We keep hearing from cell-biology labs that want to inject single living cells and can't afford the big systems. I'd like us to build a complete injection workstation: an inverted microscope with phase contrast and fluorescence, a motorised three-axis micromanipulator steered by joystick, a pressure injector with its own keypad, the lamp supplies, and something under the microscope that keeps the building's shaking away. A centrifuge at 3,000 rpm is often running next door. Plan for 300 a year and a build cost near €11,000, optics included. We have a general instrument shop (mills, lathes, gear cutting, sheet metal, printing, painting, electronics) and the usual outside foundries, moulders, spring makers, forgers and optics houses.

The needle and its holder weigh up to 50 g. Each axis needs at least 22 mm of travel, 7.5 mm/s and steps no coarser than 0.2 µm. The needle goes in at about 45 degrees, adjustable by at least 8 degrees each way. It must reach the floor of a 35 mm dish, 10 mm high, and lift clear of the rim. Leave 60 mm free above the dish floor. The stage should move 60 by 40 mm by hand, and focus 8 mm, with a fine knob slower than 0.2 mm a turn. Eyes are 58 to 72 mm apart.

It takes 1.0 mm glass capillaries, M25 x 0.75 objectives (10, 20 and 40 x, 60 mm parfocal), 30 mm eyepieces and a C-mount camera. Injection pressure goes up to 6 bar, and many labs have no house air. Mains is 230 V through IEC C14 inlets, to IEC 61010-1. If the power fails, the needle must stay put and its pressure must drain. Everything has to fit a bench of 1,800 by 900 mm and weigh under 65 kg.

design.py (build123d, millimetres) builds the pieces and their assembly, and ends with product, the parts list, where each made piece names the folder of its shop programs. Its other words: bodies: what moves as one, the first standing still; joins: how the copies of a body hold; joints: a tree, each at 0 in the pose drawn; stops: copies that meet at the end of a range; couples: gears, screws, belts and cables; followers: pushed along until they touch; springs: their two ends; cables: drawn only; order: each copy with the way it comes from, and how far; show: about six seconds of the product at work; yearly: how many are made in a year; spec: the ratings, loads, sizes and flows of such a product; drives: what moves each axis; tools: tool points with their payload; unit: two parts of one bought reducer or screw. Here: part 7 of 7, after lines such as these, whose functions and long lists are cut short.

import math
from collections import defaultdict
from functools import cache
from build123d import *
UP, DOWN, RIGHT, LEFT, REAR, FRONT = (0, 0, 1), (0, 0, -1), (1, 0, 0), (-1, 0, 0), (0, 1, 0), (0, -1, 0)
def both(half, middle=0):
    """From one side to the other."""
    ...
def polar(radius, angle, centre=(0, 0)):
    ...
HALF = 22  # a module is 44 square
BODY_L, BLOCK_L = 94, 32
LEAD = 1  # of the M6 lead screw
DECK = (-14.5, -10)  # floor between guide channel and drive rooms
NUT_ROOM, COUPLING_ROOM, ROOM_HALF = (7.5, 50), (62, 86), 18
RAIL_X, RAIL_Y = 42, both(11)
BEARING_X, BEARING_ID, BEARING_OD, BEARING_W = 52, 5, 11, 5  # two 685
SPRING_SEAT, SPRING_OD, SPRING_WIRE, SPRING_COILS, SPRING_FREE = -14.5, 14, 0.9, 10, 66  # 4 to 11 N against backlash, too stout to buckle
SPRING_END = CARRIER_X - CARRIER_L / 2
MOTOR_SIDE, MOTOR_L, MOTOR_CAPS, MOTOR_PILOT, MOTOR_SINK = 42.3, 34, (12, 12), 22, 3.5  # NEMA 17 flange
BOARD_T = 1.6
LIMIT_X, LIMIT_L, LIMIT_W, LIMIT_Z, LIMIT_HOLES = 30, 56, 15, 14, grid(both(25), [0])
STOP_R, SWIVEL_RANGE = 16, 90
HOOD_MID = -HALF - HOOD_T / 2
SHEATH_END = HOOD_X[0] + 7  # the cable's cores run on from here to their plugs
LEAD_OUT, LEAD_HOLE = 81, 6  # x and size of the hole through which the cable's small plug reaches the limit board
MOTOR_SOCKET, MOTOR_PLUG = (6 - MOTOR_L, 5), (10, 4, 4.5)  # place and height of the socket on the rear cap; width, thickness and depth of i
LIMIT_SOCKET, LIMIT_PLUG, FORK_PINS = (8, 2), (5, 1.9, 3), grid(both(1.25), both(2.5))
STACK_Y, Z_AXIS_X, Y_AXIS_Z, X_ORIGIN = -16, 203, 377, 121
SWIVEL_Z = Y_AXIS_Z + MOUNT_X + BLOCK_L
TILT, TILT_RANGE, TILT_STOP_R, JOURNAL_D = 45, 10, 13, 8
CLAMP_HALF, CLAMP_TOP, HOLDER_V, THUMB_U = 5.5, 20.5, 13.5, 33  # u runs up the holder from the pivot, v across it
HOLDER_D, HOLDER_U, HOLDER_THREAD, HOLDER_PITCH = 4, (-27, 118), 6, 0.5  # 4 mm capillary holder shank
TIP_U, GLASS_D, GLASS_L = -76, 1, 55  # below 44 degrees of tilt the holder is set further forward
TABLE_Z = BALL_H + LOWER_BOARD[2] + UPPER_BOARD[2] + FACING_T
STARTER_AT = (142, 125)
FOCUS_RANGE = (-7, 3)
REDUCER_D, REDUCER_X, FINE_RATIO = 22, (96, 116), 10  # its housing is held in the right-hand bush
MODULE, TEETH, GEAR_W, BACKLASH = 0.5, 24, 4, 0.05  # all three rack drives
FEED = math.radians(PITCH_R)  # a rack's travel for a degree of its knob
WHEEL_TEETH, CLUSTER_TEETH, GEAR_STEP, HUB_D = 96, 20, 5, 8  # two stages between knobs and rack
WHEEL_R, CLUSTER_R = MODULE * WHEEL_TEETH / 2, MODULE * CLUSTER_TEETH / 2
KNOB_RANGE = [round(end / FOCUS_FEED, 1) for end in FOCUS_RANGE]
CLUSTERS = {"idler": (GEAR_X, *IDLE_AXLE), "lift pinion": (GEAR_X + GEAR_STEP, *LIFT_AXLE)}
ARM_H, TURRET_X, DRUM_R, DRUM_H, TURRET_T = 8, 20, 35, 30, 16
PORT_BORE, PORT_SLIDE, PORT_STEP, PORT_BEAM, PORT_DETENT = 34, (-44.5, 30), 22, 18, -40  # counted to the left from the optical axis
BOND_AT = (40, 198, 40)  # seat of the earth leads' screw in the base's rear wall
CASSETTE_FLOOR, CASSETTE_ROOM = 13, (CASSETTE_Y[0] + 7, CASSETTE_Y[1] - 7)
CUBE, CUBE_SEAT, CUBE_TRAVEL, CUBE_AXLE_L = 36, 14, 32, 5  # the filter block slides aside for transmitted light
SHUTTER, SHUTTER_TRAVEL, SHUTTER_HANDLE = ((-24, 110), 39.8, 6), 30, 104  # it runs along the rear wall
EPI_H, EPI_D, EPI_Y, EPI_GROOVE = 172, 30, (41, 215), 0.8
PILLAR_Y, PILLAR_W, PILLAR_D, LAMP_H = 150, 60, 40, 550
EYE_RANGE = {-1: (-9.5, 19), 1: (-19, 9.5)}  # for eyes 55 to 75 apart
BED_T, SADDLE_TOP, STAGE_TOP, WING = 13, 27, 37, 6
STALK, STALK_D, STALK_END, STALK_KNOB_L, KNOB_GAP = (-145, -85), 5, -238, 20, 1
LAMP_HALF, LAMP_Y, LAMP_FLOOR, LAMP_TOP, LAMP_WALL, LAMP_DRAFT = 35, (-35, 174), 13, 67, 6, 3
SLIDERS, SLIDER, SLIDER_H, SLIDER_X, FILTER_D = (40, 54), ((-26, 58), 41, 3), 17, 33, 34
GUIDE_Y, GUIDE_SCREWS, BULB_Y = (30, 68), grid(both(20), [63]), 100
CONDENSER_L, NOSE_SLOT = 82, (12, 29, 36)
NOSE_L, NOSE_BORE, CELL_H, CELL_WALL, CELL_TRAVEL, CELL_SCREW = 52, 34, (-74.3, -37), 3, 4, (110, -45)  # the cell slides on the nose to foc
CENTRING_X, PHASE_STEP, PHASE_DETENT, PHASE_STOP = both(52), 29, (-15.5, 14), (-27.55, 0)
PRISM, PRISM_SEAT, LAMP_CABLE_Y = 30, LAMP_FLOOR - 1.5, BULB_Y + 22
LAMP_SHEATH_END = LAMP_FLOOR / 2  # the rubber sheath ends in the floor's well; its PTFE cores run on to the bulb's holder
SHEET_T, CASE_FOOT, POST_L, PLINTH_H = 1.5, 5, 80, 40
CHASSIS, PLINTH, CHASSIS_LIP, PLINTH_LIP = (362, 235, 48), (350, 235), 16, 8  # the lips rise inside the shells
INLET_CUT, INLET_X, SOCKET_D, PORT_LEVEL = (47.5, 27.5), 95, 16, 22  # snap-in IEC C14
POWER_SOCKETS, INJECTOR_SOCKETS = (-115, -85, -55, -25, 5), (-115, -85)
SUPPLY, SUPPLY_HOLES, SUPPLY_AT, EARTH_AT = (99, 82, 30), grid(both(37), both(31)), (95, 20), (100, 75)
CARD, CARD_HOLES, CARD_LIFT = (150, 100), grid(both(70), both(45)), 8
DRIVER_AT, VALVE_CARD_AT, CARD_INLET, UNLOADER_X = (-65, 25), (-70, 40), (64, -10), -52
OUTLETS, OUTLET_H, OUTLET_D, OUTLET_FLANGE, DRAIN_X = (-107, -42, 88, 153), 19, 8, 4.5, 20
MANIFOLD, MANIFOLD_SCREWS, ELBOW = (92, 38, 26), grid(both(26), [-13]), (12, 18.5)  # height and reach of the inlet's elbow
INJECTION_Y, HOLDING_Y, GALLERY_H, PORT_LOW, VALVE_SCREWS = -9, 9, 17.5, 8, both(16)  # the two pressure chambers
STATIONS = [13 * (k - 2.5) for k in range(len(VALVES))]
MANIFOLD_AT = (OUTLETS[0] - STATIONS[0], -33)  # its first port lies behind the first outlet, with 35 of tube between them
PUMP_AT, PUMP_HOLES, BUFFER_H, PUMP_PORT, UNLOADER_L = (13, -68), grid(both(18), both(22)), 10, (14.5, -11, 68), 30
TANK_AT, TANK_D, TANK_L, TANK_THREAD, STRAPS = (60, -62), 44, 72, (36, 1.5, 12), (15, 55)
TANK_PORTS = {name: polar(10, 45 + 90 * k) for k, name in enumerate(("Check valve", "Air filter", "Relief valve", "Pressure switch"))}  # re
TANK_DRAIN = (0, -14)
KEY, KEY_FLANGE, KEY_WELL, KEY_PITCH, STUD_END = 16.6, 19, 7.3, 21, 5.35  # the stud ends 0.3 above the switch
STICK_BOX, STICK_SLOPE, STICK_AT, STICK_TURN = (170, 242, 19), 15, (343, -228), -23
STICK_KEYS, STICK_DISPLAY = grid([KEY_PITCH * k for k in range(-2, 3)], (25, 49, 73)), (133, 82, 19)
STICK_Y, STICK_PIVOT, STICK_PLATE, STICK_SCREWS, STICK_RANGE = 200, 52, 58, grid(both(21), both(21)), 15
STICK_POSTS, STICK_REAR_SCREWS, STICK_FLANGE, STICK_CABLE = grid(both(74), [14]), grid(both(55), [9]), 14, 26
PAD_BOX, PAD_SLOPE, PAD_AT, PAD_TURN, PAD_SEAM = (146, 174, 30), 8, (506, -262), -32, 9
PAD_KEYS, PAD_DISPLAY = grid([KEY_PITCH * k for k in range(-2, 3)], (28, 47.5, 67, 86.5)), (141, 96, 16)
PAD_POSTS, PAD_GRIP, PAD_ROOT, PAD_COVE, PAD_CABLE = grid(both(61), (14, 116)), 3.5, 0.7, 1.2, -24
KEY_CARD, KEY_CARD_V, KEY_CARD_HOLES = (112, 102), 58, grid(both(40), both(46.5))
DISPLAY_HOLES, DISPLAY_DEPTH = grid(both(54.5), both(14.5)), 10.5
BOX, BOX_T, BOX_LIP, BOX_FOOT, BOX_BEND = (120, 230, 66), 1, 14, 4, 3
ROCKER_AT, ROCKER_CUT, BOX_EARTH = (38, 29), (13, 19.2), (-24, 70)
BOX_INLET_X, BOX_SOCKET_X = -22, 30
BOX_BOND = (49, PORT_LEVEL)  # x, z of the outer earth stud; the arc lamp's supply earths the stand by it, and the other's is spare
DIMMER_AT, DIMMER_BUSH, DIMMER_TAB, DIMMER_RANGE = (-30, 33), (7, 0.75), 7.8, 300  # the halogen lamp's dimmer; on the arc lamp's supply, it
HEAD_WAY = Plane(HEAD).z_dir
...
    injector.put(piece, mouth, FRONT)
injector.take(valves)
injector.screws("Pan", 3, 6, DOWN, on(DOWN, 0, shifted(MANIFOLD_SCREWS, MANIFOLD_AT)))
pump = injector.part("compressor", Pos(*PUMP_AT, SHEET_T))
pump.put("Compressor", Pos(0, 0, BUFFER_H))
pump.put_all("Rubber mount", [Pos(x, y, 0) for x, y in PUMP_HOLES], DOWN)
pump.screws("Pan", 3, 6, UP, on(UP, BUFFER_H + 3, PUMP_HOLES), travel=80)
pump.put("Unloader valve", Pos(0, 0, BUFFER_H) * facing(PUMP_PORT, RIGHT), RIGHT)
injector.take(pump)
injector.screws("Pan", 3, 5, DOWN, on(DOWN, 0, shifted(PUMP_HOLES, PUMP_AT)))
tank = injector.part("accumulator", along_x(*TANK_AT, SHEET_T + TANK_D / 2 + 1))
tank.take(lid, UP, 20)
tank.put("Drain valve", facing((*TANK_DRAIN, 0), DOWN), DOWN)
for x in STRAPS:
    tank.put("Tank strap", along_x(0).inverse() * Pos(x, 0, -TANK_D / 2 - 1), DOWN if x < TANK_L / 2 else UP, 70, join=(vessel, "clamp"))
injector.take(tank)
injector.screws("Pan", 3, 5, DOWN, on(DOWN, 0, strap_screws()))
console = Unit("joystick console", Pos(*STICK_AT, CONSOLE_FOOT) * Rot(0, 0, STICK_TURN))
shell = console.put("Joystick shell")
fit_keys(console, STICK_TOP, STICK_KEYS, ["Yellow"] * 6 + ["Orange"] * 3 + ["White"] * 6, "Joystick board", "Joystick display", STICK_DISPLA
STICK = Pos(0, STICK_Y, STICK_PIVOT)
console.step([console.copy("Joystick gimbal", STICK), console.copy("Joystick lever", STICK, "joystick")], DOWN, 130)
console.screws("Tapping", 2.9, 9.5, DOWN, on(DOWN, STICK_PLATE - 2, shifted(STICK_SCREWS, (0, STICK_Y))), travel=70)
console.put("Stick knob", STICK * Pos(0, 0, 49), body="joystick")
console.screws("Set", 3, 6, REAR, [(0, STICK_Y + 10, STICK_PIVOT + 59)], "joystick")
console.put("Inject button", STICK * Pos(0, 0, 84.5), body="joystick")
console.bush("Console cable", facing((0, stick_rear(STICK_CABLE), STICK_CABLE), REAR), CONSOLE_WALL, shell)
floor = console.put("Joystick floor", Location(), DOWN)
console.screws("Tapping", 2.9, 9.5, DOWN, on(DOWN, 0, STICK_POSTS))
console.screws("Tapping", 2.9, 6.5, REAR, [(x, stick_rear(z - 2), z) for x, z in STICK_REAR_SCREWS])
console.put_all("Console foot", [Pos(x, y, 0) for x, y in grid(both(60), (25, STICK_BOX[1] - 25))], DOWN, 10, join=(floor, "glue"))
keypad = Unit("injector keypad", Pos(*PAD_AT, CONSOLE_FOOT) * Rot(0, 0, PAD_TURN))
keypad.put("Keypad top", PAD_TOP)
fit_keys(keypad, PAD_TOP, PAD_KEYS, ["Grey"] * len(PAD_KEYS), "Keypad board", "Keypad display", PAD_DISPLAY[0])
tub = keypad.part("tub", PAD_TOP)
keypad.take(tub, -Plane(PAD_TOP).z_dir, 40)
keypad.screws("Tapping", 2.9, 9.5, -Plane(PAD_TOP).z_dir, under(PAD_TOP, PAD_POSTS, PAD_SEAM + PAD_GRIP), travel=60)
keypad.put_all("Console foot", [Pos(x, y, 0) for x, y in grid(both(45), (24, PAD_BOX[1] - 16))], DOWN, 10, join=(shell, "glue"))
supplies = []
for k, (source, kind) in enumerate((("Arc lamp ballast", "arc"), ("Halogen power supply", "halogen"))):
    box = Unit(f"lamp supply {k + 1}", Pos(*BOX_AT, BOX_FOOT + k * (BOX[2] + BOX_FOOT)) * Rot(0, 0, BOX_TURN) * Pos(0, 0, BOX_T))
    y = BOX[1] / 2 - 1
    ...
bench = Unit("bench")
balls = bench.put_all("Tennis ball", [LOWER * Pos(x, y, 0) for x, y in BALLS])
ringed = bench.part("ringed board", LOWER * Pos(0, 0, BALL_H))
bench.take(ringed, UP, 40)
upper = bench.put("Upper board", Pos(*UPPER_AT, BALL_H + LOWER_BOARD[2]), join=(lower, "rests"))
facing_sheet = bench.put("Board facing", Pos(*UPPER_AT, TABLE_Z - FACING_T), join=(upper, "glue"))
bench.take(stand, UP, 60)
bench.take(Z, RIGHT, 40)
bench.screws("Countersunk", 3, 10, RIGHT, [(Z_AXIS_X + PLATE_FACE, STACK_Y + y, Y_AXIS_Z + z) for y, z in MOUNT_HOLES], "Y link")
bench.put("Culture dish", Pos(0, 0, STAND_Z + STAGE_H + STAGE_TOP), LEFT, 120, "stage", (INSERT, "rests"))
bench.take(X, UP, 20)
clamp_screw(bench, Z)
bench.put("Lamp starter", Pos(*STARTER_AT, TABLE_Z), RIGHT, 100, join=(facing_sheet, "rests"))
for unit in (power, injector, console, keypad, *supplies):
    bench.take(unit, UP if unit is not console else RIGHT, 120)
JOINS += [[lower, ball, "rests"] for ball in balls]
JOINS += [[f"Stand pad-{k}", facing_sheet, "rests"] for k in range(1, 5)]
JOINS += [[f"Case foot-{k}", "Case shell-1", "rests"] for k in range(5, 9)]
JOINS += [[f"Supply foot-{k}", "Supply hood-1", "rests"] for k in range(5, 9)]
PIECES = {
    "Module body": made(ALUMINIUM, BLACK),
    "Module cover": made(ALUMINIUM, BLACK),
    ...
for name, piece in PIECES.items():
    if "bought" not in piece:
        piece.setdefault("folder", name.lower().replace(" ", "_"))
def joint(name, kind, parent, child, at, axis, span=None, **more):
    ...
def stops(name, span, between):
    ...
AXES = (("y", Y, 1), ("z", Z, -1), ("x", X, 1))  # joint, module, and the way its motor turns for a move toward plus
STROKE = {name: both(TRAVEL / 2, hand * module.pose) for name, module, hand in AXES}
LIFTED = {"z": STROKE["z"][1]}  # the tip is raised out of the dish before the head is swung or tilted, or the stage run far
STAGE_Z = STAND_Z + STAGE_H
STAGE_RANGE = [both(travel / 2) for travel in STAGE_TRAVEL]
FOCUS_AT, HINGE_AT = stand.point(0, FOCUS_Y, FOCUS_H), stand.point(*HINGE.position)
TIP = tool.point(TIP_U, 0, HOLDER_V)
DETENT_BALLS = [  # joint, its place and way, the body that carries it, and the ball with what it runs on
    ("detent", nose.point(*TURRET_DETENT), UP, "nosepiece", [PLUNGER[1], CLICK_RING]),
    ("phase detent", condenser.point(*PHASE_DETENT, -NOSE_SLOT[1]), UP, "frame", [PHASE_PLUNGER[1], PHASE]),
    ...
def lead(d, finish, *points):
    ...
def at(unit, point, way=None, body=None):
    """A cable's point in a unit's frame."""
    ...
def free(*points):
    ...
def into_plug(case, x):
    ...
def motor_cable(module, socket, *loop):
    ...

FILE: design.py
def module_leads(module):
    """The motor cable's own cores: four to the motor's plug, and four thin ones, side by side, to the limit board's."""
    mouth, level = -MOTOR_SIDE / 2 - MOTOR_SOCKET[1] - 1.5, LIMIT_Z + BOARD_T + 1.4
    coils, signals = (zip(colours, (-1.5, -0.5, 0.5, 1.5)) for colours in (("red", "orange", "white", "black"), ("brown", "blue", "yellow", "grey")))
    return [*[lead(1, f"{colour} plastic", at(module, (SHEATH_END, HOOD_MID - 1.3, k), RIGHT), at(module, (BODY_L + 14, HOOD_MID - 3, 2 * k), RIGHT),
                   at(module, (BODY_L - MOTOR_SOCKET[0] - 4, mouth - 3.4, 2 * k), RIGHT), at(module, (BODY_L - MOTOR_SOCKET[0], mouth + 0.5, 2 * k), REAR)) for colour, k in coils],
            *[lead(0.7, f"{colour} plastic", at(module, (SHEATH_END, HOOD_MID + 1.3, 0.7 * k), RIGHT), at(module, (LEAD_OUT, -HALF - 1, 0.7 * k), REAR),
                   at(module, (LEAD_OUT, -ROOM_HALF, 0.7 * k), REAR), at(module, (LEAD_OUT - 7, -9 - k / 2, 12 + k / 2)),
                   *[at(module, (x, 4.5 - 0.7 * k, level + 1), LEFT) for x in (COUPLING_ROOM[0], LIMIT_X + 22)],
                   at(module, (LIMIT_X + LIMIT_SOCKET[0] + 3.5, LIMIT_SOCKET[1] - k, level), LEFT)) for colour, k in signals]]


def case_wiring(case, card_at):
    """Mains from the inlet to the supply and the earth stud, 24 V to the board, and the board's leads to the rear sockets."""
    (x, y), (earth_x, earth_y), pin = case.supply_at, case.earth_at, INLET_X - 14
    rear, terminals, top, side = CHASSIS[1] / 2, x + case.supply_size[0] / 2 - 8, CARD_LIFT + BOARD_T, math.copysign(4, pin - earth_x)
    screw = lambda k: at(case, (terminals, y + 19 - 9.5 * k, 16), DOWN)
    inlet = lambda u: at(case, (u, rear - 24, PORT_LEVEL), FRONT)
    return [lead(2.4, "brown plastic", inlet(INLET_X + 16), at(case, (INLET_X + 24, rear - 37, 38)), at(case, (terminals - 6, y + 36, 46)), screw(0)),
            lead(2.4, "blue plastic", inlet(INLET_X + 10), at(case, (INLET_X + 16, rear - 37, 40)), at(case, (terminals - 12, y + 30, 50)), screw(1)),
            lead(2.4, "green plastic", inlet(pin), at(case, (earth_x + 3.5 * side, min(earth_y, rear - 35), 15)), at(case, (earth_x + side, earth_y, 3), DOWN)),
            lead(2.4, "green plastic", at(case, (earth_x - side, earth_y, 3), UP), at(case, (earth_x, earth_y - 6, 42)), at(case, (terminals - 20, y + 24, 54)), screw(2)),
            *[lead(2, colour, at(case, (card_at[0] + CARD_INLET[0], card_at[1] + CARD_INLET[1] + 2 - 4 * k, top), UP), at(case, (70, y - 25 - 5 * k, 48)), screw(3 + k))
              for k, colour in enumerate(("black plastic", "red plastic"))],
            *[lead(4, "grey plastic", at(case, (card_at[0] - 50 + 25 * k, card_at[1] + 42, top), UP), at(case, (u, rear - 12, PORT_LEVEL), REAR))
              for k, u in enumerate(case.sockets)]]


def air_tubes():
    """Unloader to check valve, filter to supply valves, outlet valves to outlets, and the drain."""
    mouth, barb, level = MANIFOLD_AT[1] - MANIFOLD[1] / 2 - 14.5, 16 - PLINTH[1] / 2, SHEET_T + PORT_LOW
    port = lambda k: [at(injector, (MANIFOLD_AT[0] + STATIONS[k], y, level), FRONT) for y in (mouth + 5, mouth - 2)]
    outlet = lambda k: [at(injector, (OUTLETS[k], y, OUTLET_H), FRONT) for y in (barb + 2, barb - 5)]
    bend, middle, start = (mouth - barb) / 2 - 2, (mouth + barb) / 2, MANIFOLD_AT[0] + STATIONS[1]  # the second line takes two quarter turns
    turns = [((start + bend, middle + bend), 225, level + 1), ((start + bend, middle + bend), 270, level + 3),
             ((OUTLETS[1] - bend, middle - bend), 90, OUTLET_H - 3), ((OUTLETS[1] - bend, middle - bend), 45, OUTLET_H - 1)]
    across = [at(injector, (*polar(bend, angle, centre), z), (*polar(1, angle % 180 - 90), 0.16)) for centre, angle, z in turns]
    tank_port = lambda fitting, way: at(tank, (*TANK_PORTS[fitting], TANK_L + 20), way)
    end, (rear, front) = TANK_AT[0] + TANK_L + 34, (TANK_AT[1] + TANK_PORTS[name][0] for name in ("Check valve", "Air filter"))
    elbow = lambda rise: at(injector, (MANIFOLD_AT[0] + MANIFOLD[0] / 2 + ELBOW[0], MANIFOLD_AT[1], level + ELBOW[1] + rise), DOWN)
    return [lead(4, "blue plastic", at(pump, Vector(PUMP_PORT) + (UNLOADER_L - 5, 0, BUFFER_H), RIGHT), at(injector, (end - 20, rear, 78)),
                 at(injector, (end, rear, 48), DOWN), tank_port("Check valve", DOWN)),
            lead(4, "blue plastic", tank_port("Air filter", UP), at(injector, (end, front, 48), UP), at(injector, (130, front + 4, 66), LEFT), at(injector, (60, -42, 62)),
                 at(injector, (6, MANIFOLD_AT[1], 62), LEFT), elbow(12), elbow(-5)),
            lead(4, "blue plastic", *port(0), *outlet(0)), lead(4, "blue plastic", *port(1), *across, *outlet(1)),
            lead(4, "blue plastic", at(tank, (*TANK_DRAIN, -10), DOWN), at(injector, (PUMP_AT[0] + 18, TANK_AT[1], 7), LEFT), at(injector, (PUMP_AT[0], TANK_AT[1] + 18, 6), REAR),
                 at(injector, (DRAIN_X, 40, 10), REAR), at(injector, (DRAIN_X, PLINTH[1] / 2 - 12, OUTLET_H), REAR))]


def injector_leads():
    card = lambda x, y=-42: at(injector, (VALVE_CARD_AT[0] + x, VALVE_CARD_AT[1] + y, CARD_LIFT + BOARD_T), UP)
    switch = TANK_PORTS["Pressure switch"]
    coils = [(colour, MANIFOLD_AT[0] + x + side) for x in STATIONS for colour, side in (("red plastic", -1.25), ("black plastic", 1.25))]
    return [*[lead(1.4, colour, card(x - VALVE_CARD_AT[0]), at(injector, (x, MANIFOLD_AT[1] + 16, 74)), at(injector, (x, MANIFOLD_AT[1], SHEET_T + MANIFOLD[2] + 32), DOWN))
              for colour, x in coils],
            *[lead(3, "grey plastic", card(-68, v), at(injector, (-160, MANIFOLD_AT[1] + 22 + y, 34 - y)), at(injector, (MANIFOLD_AT[0] - MANIFOLD[0] / 2 - 20, MANIFOLD_AT[1] + y, SHEET_T + GALLERY_H), RIGHT))
              for v, y in ((-8, INJECTION_Y), (-26, HOLDING_Y))],
            *[lead(1.4, colour, card(60 + side), at(injector, (10, -2, 40 - side)), at(injector, (60, -30, 36 - side)), at(injector, (150, -30, 22 - side)),
                   at(injector, (168, -42, 17 - side), FRONT), at(tank, (switch[0], switch[1] - side, TANK_L + 25), DOWN))
              for colour, side in (("white plastic", -1), ("black plastic", 1))],
            *[lead(1.4, colour, card(UNLOADER_X + side), at(injector, (-60, -4 + side, 92)), at(injector, (10, -40 + side, 100)),
                   at(pump, Vector(PUMP_PORT) + (15 + side, 0, BUFFER_H + 6.5), DOWN)) for colour, side in (("red plastic", -1.25), ("black plastic", 1.25))],
            lead(3, "red plastic", card(45), at(injector, (PUMP_AT[0] - 14, -10, 36)), at(injector, (PUMP_AT[0], PUMP_AT[1] + 35, SHEET_T + BUFFER_H + 24), FRONT))]


def console_leads(unit, top, display, bush):
    """The display's ribbon, and the first points of the console's cable."""
    board = lambda u, v=44: at(unit, under(top, [(u, KEY_CARD_V + v)], KEY_WELL + BOARD_T)[0], -Plane(top).z_dir)
    ribbon = lead(1, "grey plastic", board(-15), at(unit, under(top, [(-15, display[0] - 12)], DISPLAY_DEPTH + BOARD_T)[0], Plane(top).z_dir))
    return ribbon, board, [at(unit, (bush * Pos(0, y, 0)).position, Plane(bush).y_dir) for y in (-8, 22)]


def supply_wiring(box, controls):
    """Mains through the rocker, the earth, the two leads to the lamp's socket, and those of the dimmer or the start button."""
    y, screw = BOX[1] / 2 - 1, lambda k: at(box, (19 - 9.5 * k, SUPPLY[0] / 2 - 8, 16), DOWN)
    inlet = lambda x: at(box, (x + BOX_INLET_X, y - 24, PORT_LEVEL), FRONT)
    switch = lambda dz, way: at(box, (ROCKER_AT[0], 12.5 - y, ROCKER_AT[1] + dz), way)
    return [lead(2.4, "brown plastic", inlet(16), at(box, (-5, 20, 52)), at(box, (30, -60, 46)), switch(5, FRONT)),
            lead(2.4, "brown plastic", switch(-3, REAR), at(box, (34, -60, 38)), at(box, (24, 15, 44)), screw(1)),
            lead(2.4, "blue plastic", inlet(8), at(box, (-8, 60, 38)), screw(2)),
            lead(2.4, "green plastic", inlet(-14), at(box, (BOX_EARTH[0] - 11, BOX_EARTH[1] + 3, 15)), at(box, (BOX_EARTH[0] - 4, BOX_EARTH[1], 3), DOWN)),
            lead(2.4, "green plastic", at(box, (BOX_EARTH[0] + 4, BOX_EARTH[1], 3), UP), at(box, (-16, 56, 36)), screw(3)),
            *[lead(2.4, colour, at(box, (BOX_SOCKET_X + x, y - 12, PORT_LEVEL), FRONT), at(box, (BOX_SOCKET_X + 2 * x - 3, 62, 38)), screw(k))
              for colour, x, k in (("red plastic", -2, 0), ("black plastic", 2, -1))],
            *[lead(1.2, "white plastic", at(box, (box.control * Pos(lug)).position, REAR), at(box, (DIMMER_AT[0] + lug[0] / 2, -58, 36)),
                   at(box, (DIMMER_AT[0] + lug[0] / 2, 20, 38)), screw(5 - lug[0] / 19)) for lug in controls]]


def lamp_cable(box, *points):
    plug = [at(box, (BOX_SOCKET_X, BOX[1] / 2 - 1 + y, PORT_LEVEL), REAR) for y in (20, 50)]
    return lead(5.5, "black rubber", *plug, *points)

stick_ribbon, stick_board, stick_exit = console_leads(console, STICK_TOP, STICK_DISPLAY, Pos(0, STICK_BOX[1], STICK_CABLE))
pad_ribbon, pad_board, pad_exit = console_leads(keypad, PAD_TOP, PAD_DISPLAY, PAD_TOP * Pos(0, PAD_BOX[1], PAD_CABLE))

# Rails. Power unit: 230 V through the fused, switched inlet to a 24 V 2.2 A supply; the driver board makes 5 V 1 A.
#   Motors X, Y, Z: microstep drivers A1 to A3 at 0.6 A a phase, 0.156 um a step, sockets 1 to 3, the three black cables; each also
#   carries 5 V and the two fork signals of its limit board, which block further steps. The screws lock themselves: no brakes.
#   Joystick console: 5 V 0.15 A and a serial line from socket 4. Socket 5 links to the injector.
# Injector: its own inlet and 24 V 4.5 A supply; the valve board runs the compressor (1.25 A, good for 10 bar) between the pressure
#   switch's 6.4 and 7 bar. It starts it unloaded, on a ramp that a shunt holds to 2.5 A, and only then closes the unloader valve (60 mA).
#   It keeps the injection and the holding pressure each at its sensor's reading with a supply and a vent valve (60 mA each).
#   An outlet's 3/2 valve rests on the holding pressure, and changes over to the injection pressure for the time set. The board also
#   feeds the keypad. Without power both vent valves are open, so the pipette's line empties through the holding chamber.
# Lamps: one supply for the halogen lamp (1 to 6 V by its dimmer, 5 A), one for the arc lamp through its starter; each cable has a
#   keyed plug at its supply. There is no stop button.
# Earth: a slack lead runs from the stud on the arc lamp supply's back to the stand, and two short ones from there to lamp house and starter.
CABLES = [
    motor_cable(X, POWER_SOCKETS[0], at(X, (30, -34, -18), DOWN), *free((147, -88, 428), (149, -110, 398), (151, -110, 356), (158, -95, 318), (183, -50, 257),
                (209, -10, 208), (255, 30, 138), (308, 70, 112), (363, 130, 40), (470, 190, 8), (600, 200, 8), (700, 150, 22))),
    motor_cable(Y, POWER_SOCKETS[1], *free((142, 12, 325), (145, 25, 286), (169, 35, 232), (213, 50, 196), (276, 70, 145), (315, 100, 88), (364, 150, 18), (470, 205, 4),
                (580, 185, 18), (680, 190, 36), (760, 150, 30))),
    motor_cable(Z, POWER_SOCKETS[2], at(Z, (36, -34, 16)), *free((243, -38, 378), (262, -20, 355), (300, 20, 274), (354, 70, 169), (391, 150, 51), (470, 215, 14), (582, 215, 21),
                (680, 200, 52), (785, 160, 36))),
    lead(2, "white plastic", at(tool, (HOLDER_U[1] + 3, 0, HOLDER_V), RIGHT), at(tool, (HOLDER_U[1] + 12, 0, HOLDER_V), RIGHT), ["X link", [164, -6, 594]], ["X link", [202, 0, 582]],
         *free((238, 32, 529), (272, 34, 441), (315, 20, 302), (352, 0, 220), (407, -40, 163), (453, -80, 157), (526, -130, 172), (594, -185, 192), (650, -240, 187), (706, -256, 148)),
         at(injector, (OUTLETS[0], -PLINTH[1] / 2 - 33, OUTLET_H), REAR)),
    lead(4.5, "black rubber", stick_board(20), at(console, (32, 160, 14)), at(console, (22, 212, 15)), *stick_exit, *free((500, 70, 4), (560, 100, 6), (680, 130, 10), (800, 170, 16)),
         *into_plug(power, POWER_SOCKETS[3])),
    lead(4.5, "light grey plastic", pad_board(15), at(keypad, (8, 135, 22)), *pad_exit, *free((600, -62, 62), (572, -30, 90), (535, 10, 115), (454, 70, 114), (369, 130, 91), (335, 185, 55),
         (400, 235, 6), (560, 240, 12), (680, 190, 90)), *into_plug(injector, INJECTOR_SOCKETS[1])),
    lead(5.5, "black rubber", *[[b, p, [-c for c in w]] for b, p, w in reversed(into_plug(power, POWER_SOCKETS[4]))], *free((820, 175, 50), (700, 175, 30), (640, 160, 60), (690, 140, 118)),
         *into_plug(injector, INJECTOR_SOCKETS[0])),
    lamp_cable(supplies[1], *free((-299, 150, 122), (-272, 200, 140), (-284, 225, 178), (-325, 225, 163), (-316, 215, 118), (-270, 285, 100), (-90, 285, 160), (-45, 200, 330)),
               at(stand, (-40, 150, LAMP_H - 160)), at(stand, (-32, 114, LAMP_H - 80)), at(stand, (0, LAMP_CABLE_Y, LAMP_H - 24), UP),
               at(stand, (0, LAMP_CABLE_Y, LAMP_H + LAMP_SHEATH_END), UP)),
    lamp_cable(supplies[0], *free((-345, 150, 60), (-382, 160, 132), (-345, 175, 157), (-305, 190, 100), (-290, 280, 50), (-100, 310, 90), (100, 285, 125), (135, 200, 135)),
               ["frame", [STARTER_AT[0] - 10, STARTER_AT[1] + 35, TABLE_Z + 25], list(FRONT)]),
    lead(5.5, "black rubber", ["frame", [STARTER_AT[0] + 15, STARTER_AT[1] + 35, TABLE_Z + 25], list(REAR)], *free((140, 230, 140), (85, 262, 200)), at(stand, (42, 250, EPI_H - 30), LEFT)),
    lead(3, "green plastic", at(supplies[0], (BOX_BOND[0], BOX[1] / 2 + 1.5, BOX_BOND[1] - 4.6), DOWN), at(supplies[0], (BOX_BOND[0], BOX[1] / 2 + 18, 9)),
         *free((-318, 140, 14), (-285, 225, 10), (-215, 278, 16), (-130, 285, 50), (-70, 280, 112), (-30, 245, 145)),
         at(stand, (BOND_AT[0] - 4.6, BOND_AT[1] + 3, BOND_AT[2]), RIGHT)),
    lead(3, "green plastic", at(stand, (BOND_AT[0], BOND_AT[1] + 3, BOND_AT[2] + 4.6), UP), at(stand, (34, 222, 85)), at(stand, (20, 240, EPI_H - 50), UP)),
    lead(3, "green plastic", at(stand, (BOND_AT[0] + 4.6, BOND_AT[1] + 3, BOND_AT[2]), RIGHT), *free((78, 213, 148), (106, 195, 136)),
         ["frame", [STARTER_AT[0] - 32, STARTER_AT[1] + 35, TABLE_Z + 20], list(FRONT)]),
    *[wire for module in (Y, Z, X) for wire in module_leads(module)],
    *case_wiring(power, DRIVER_AT), *case_wiring(injector, VALVE_CARD_AT), *air_tubes(), *injector_leads(),
    stick_ribbon, pad_ribbon, lead(3, "grey plastic", stick_board(34, 26), at(console, (20, 112, 18)), at(console, (0, 150, 22)), at(console, (0, STICK_Y - 17, 30), REAR)),
    *[lead(1, "red plastic", *[at(console, (x, STICK_Y, STICK_PIVOT + z), UP, "joystick") for z in (71, 77.5)]) for x in both(2)],  # on through the hollow lever
    *supply_wiring(supplies[0], [(x, 0, -8.5) for x in both(3)]), *supply_wiring(supplies[1], [(x, -16.5, -3.8) for x in (-5, 0, 5)]),
    *[lead(1.6, colour, at(lamp, (side, LAMP_CABLE_Y, LAMP_SHEATH_END), UP), at(lamp, (4 * side, BULB_Y + 6.5, LAMP_FLOOR + 6), FRONT))
      for colour, side in (("red plastic", -1), ("black plastic", 1))],  # the halogen lamp's cores, PTFE, 0.75 mm2
]

product = {
    "name": "Cell microinjection workstation with three-axis micromanipulator",
    "yearly": 300,
    "pieces": PIECES,
    "bodies": BODIES,
    "joins": JOINS,
    "joints": [
        joint("y", "slide", "frame", "Y link", Y.point(RAIL_X, 0, DECK[0]), REAR, STROKE["y"]),
        joint("z", "slide", "Y link", "Z link", Z.point(RAIL_X, 0, DECK[0]), UP, STROKE["z"]),  # the user keys in a limit that keeps the tip off the dish
        joint("swivel", "hinge", "Z link", "swivel", (Z_AXIS_X, STACK_Y, SWIVEL_Z), UP, (0, SWIVEL_RANGE), holds_by=[Z.block, SWIVEL], lifts_off=True, after=LIFTED),
        joint("x", "slide", "swivel", "X link", X.point(RAIL_X, 0, DECK[0]), RIGHT, STROKE["x"]),
        joint("tilt", "hinge", "X link", "tool", tool.point(0, 0, 0), FRONT, both(TILT_RANGE), holds_by=[TILT_LINING, ARM], after=LIFTED),
        *[joint(f"{name} motor", "hinge", module.body, module.rotor, module.point(BEARING_X, 0, 0), module.way(RIGHT)) for name, module, _ in AXES],
        joint("coarse focus", "hinge", "frame", "coarse knobs", FOCUS_AT, RIGHT, KNOB_RANGE, holds_by=[FOCUS_WASHER, COARSE]),
        joint("fine focus", "hinge", "coarse knobs", "fine knobs", FOCUS_AT, RIGHT),  # the fine shaft runs in the focus tube
        *[joint(name, "hinge", "frame", name, stand.point(*seat), RIGHT) for name, seat in CLUSTERS.items()],
        joint("focus", "slide", "frame", "nosepiece", stand.point(*FOCUS_WAY.position), UP, FOCUS_RANGE),
        joint("turret", "hinge", "nosepiece", "turret", nose.point(0, 0, DRUM_H), UP),
        joint("phase", "slide", "frame", "phase slider", condenser.point(0, 0, -NOSE_SLOT[1]), RIGHT, (-PHASE_STEP, 0), holds_by=[PHASE_PLUNGER[1], PHASE]),
        joint("condenser", "slide", "frame", "condenser", cell.point(0, 0, CELL_SCREW[1]), UP, both(CELL_TRAVEL / 2), holds_by=[CELL_LOCK, NOSE]),
        joint("cube", "slide", "frame", "cube slide", cassette.point(0, 0, CASSETTE_FLOOR), RIGHT, (-CUBE_TRAVEL, 0), holds_by=[CUBE_PLUNGER[1], CUBE_CARRIER]),
        joint("port", "slide", "frame", "port slide", cubes.point(0, 0, 0), RIGHT, (-PORT_STEP, 0), holds_by=[PORT_PLUNGER[1], PORT_MOUNT]),
        joint("shutter", "slide", "frame", "shutter", cassette.point(0, CASSETTE_ROOM[1], CASSETTE_FLOOR), RIGHT, (-SHUTTER_TRAVEL, 0), holds_by=[SHUTTER_PLUNGER[1], BLADE]),
        *[joint(name, "slide", body, name, point, way, (-0.68, 0.1)) for name, point, way, body, _ in DETENT_BALLS],
        joint("stage y", "slide", "frame", "saddle", (0, 0, STAGE_Z + BED_T), REAR, STAGE_RANGE[1], after=LIFTED),
        joint("stage x", "slide", "saddle", "stage", (0, 0, STAGE_Z + SADDLE_TOP), RIGHT, STAGE_RANGE[0], after=LIFTED),
        joint("stage y knob", "hinge", "saddle", "Y knob", (*STALK, STAGE_Z), UP, [round(end / FEED, 1) for end in STAGE_RANGE[1]], after=LIFTED, holds_by=Y_BRAKE),
        joint("stage x knob", "hinge", "saddle", "X knob", (*STALK, STAGE_Z), UP, [round(end / FEED, 1) for end in STAGE_RANGE[0]], after=LIFTED, holds_by=X_BRAKE),
        *[joint(f"{name} eye", "hinge", "frame", f"{name} eye", HINGE_AT, HEAD_WAY, EYE_RANGE[side], holds_by=[CARRIERS[name], other])
          for name, side, other in (("left", -1, HINGE_WASHER), ("right", 1, HINGE_CAP))],
        *[joint(f"filter {k}", "slide", "frame", f"filter slider {k}", stand.point(0, y, LAMP_H + SLIDER_H), RIGHT, (-SLIDER_X, 0), comes_out=True, holds_by=FILTER_CLICKS[k])
          for k, y in enumerate(SLIDERS, 1)],
        joint("joystick", "ball", "frame", "joystick", console.point(*STICK.position), UP, both(STICK_RANGE), holds_by=["Joystick gimbal-1", "Joystick lever-1"]),
        joint("dimmer", "hinge", "frame", "dimmer", supplies[1].point(*supplies[1].control.position), supplies[1].way(REAR), both(DIMMER_RANGE / 2), holds_by=DIMMER),
    ],

    "stops": [
        # The light forks end each travel; the carrier meets the body 0.5 further on
        *[stop for name, module, _ in AXES for stop in stops(name, STROKE[name], [module.carrier, module.housing])],
        *stops("swivel", (0, SWIVEL_RANGE), [SWIVEL, SWIVEL_PIN]),
        *stops("tilt", both(TILT_RANGE), [TILT_PIN, ARM]),
        *stops("focus", FOCUS_RANGE, [FOCUS_PIN, GUIDE_POST]),
        *stops("phase", [-PHASE_STEP], [CENTRING[1], BARREL]),
        *stops("phase", [0], [PHASE_PIN, NOSE]),
        *stops("condenser", both(CELL_TRAVEL / 2), [CELL_LOCK, NOSE]),
        *stops("cube", (-CUBE_TRAVEL, 0), [CUBE_CARRIER, CUBE_SCREWS[0]]),
        *stops("port", (-PORT_STEP, 0), [PORT_PIN, PORT_MOUNT]),
        *stops("shutter", (-SHUTTER_TRAVEL, 0), [SHUTTER_PIN, LID]),
        *stops("stage y", STAGE_RANGE[1], [BED, Y_PIN]),
        *stops("stage x", STAGE_RANGE[0], [TOP, X_PIN]),
        *[stop for name, span, pin in zip(HOUSINGS, EYE_RANGE.values(), EYE_PINS) for stop in stops(f"{name} eye", span, [HOUSINGS[name], pin])],
    ],
    "couples": [
        *[{"follows": f"{name} motor", "drive": name, "ratio": hand * 360 / LEAD, "between": [module.screw, module.nut]} for name, module, hand in AXES],
        {"follows": "idler", "drive": "coarse focus", "ratio": -TEETH / WHEEL_TEETH, "between": [WHEELS["idler"], FOCUS_PINION]},
        {"follows": "lift pinion", "drive": "idler", "ratio": -CLUSTER_TEETH / WHEEL_TEETH, "between": [WHEELS["lift pinion"], PINIONS["idler"]]},
        {"follows": "focus", "drive": "lift pinion", "ratio": math.radians(CLUSTER_R), "between": [FOCUS_RACK, PINIONS["lift pinion"]]},
        {"follows": "fine focus", "drive": "coarse focus", "ratio": FINE_RATIO - 1, "between": REDUCER[:2], "unit": True},  # counted against the tube
        {"follows": "stage y", "drive": "stage y knob", "ratio": -FEED, "between": [Y_RACK, Y_PINION]},
        {"follows": "stage x", "drive": "stage x knob", "ratio": FEED, "between": [X_RACK, X_PINION]},
    ],
    "followers": [{"joint": name, "between": pair, "toward": 1} for name, *_, pair in DETENT_BALLS],
    "springs": [{"copy": module.spring, "from": [module.body, module.point(SPRING_SEAT, 0, 0)], "to": [module.plate_body, module.point(SPRING_END + module.pose, 0, 0)]} for _, module, _ in AXES],
    # At 0.6 A a motor gives 0.04 N m at 450 rpm; through the 1 mm screw at 25% that is 60 N.
    "drives": [{"joint": name, "by": module.motor[1:], "rated": 40, "peak": 60, "speed": 7.5} for name, module, _ in AXES],
    "tools": [{"on": HOLDER, "at": TIP, "payload_kg": 0.05}],
    "cables": CABLES,
    "order": bench.steps,
    "show": [
        {"move": {"x": 17, "z": 15, "joystick.tilt": 12}, "seconds": 1.2},
        {"move": {"y": 14, "joystick.tilt": 0, "joystick.lean": 12, "stage x knob": 30}, "seconds": 1},
        {"move": {"y": 6, "x": 11.3, "joystick.lean": -8, "coarse focus": -120}, "seconds": 1},
        {"move": {"z": -1.7, "joystick.lean": 0, "joystick.turn": 12}, "seconds": 1},
        {"move": {"x": 7.3, "z": -5.7, "joystick.turn": 0}, "seconds": 0.6},  # the tip enters the cell along its own axis
        {"move": {"x": 11.3, "z": -1.7}, "seconds": 0.6},
        {"move": {"x": 0, "y": 0, "z": 0, "stage x knob": 0, "coarse focus": 0}, "seconds": 1},
    ],
    "spec": {"grams": 49000, "volts": 230,
             "flows": [{"of": "air", "bar": 6, "in": tool.point(HOLDER_U[1] + 7, 0, HOLDER_V), "out": tool.point(TIP_U + GLASS_L + 2, 0, HOLDER_V), "bore": 0.5}]},
}
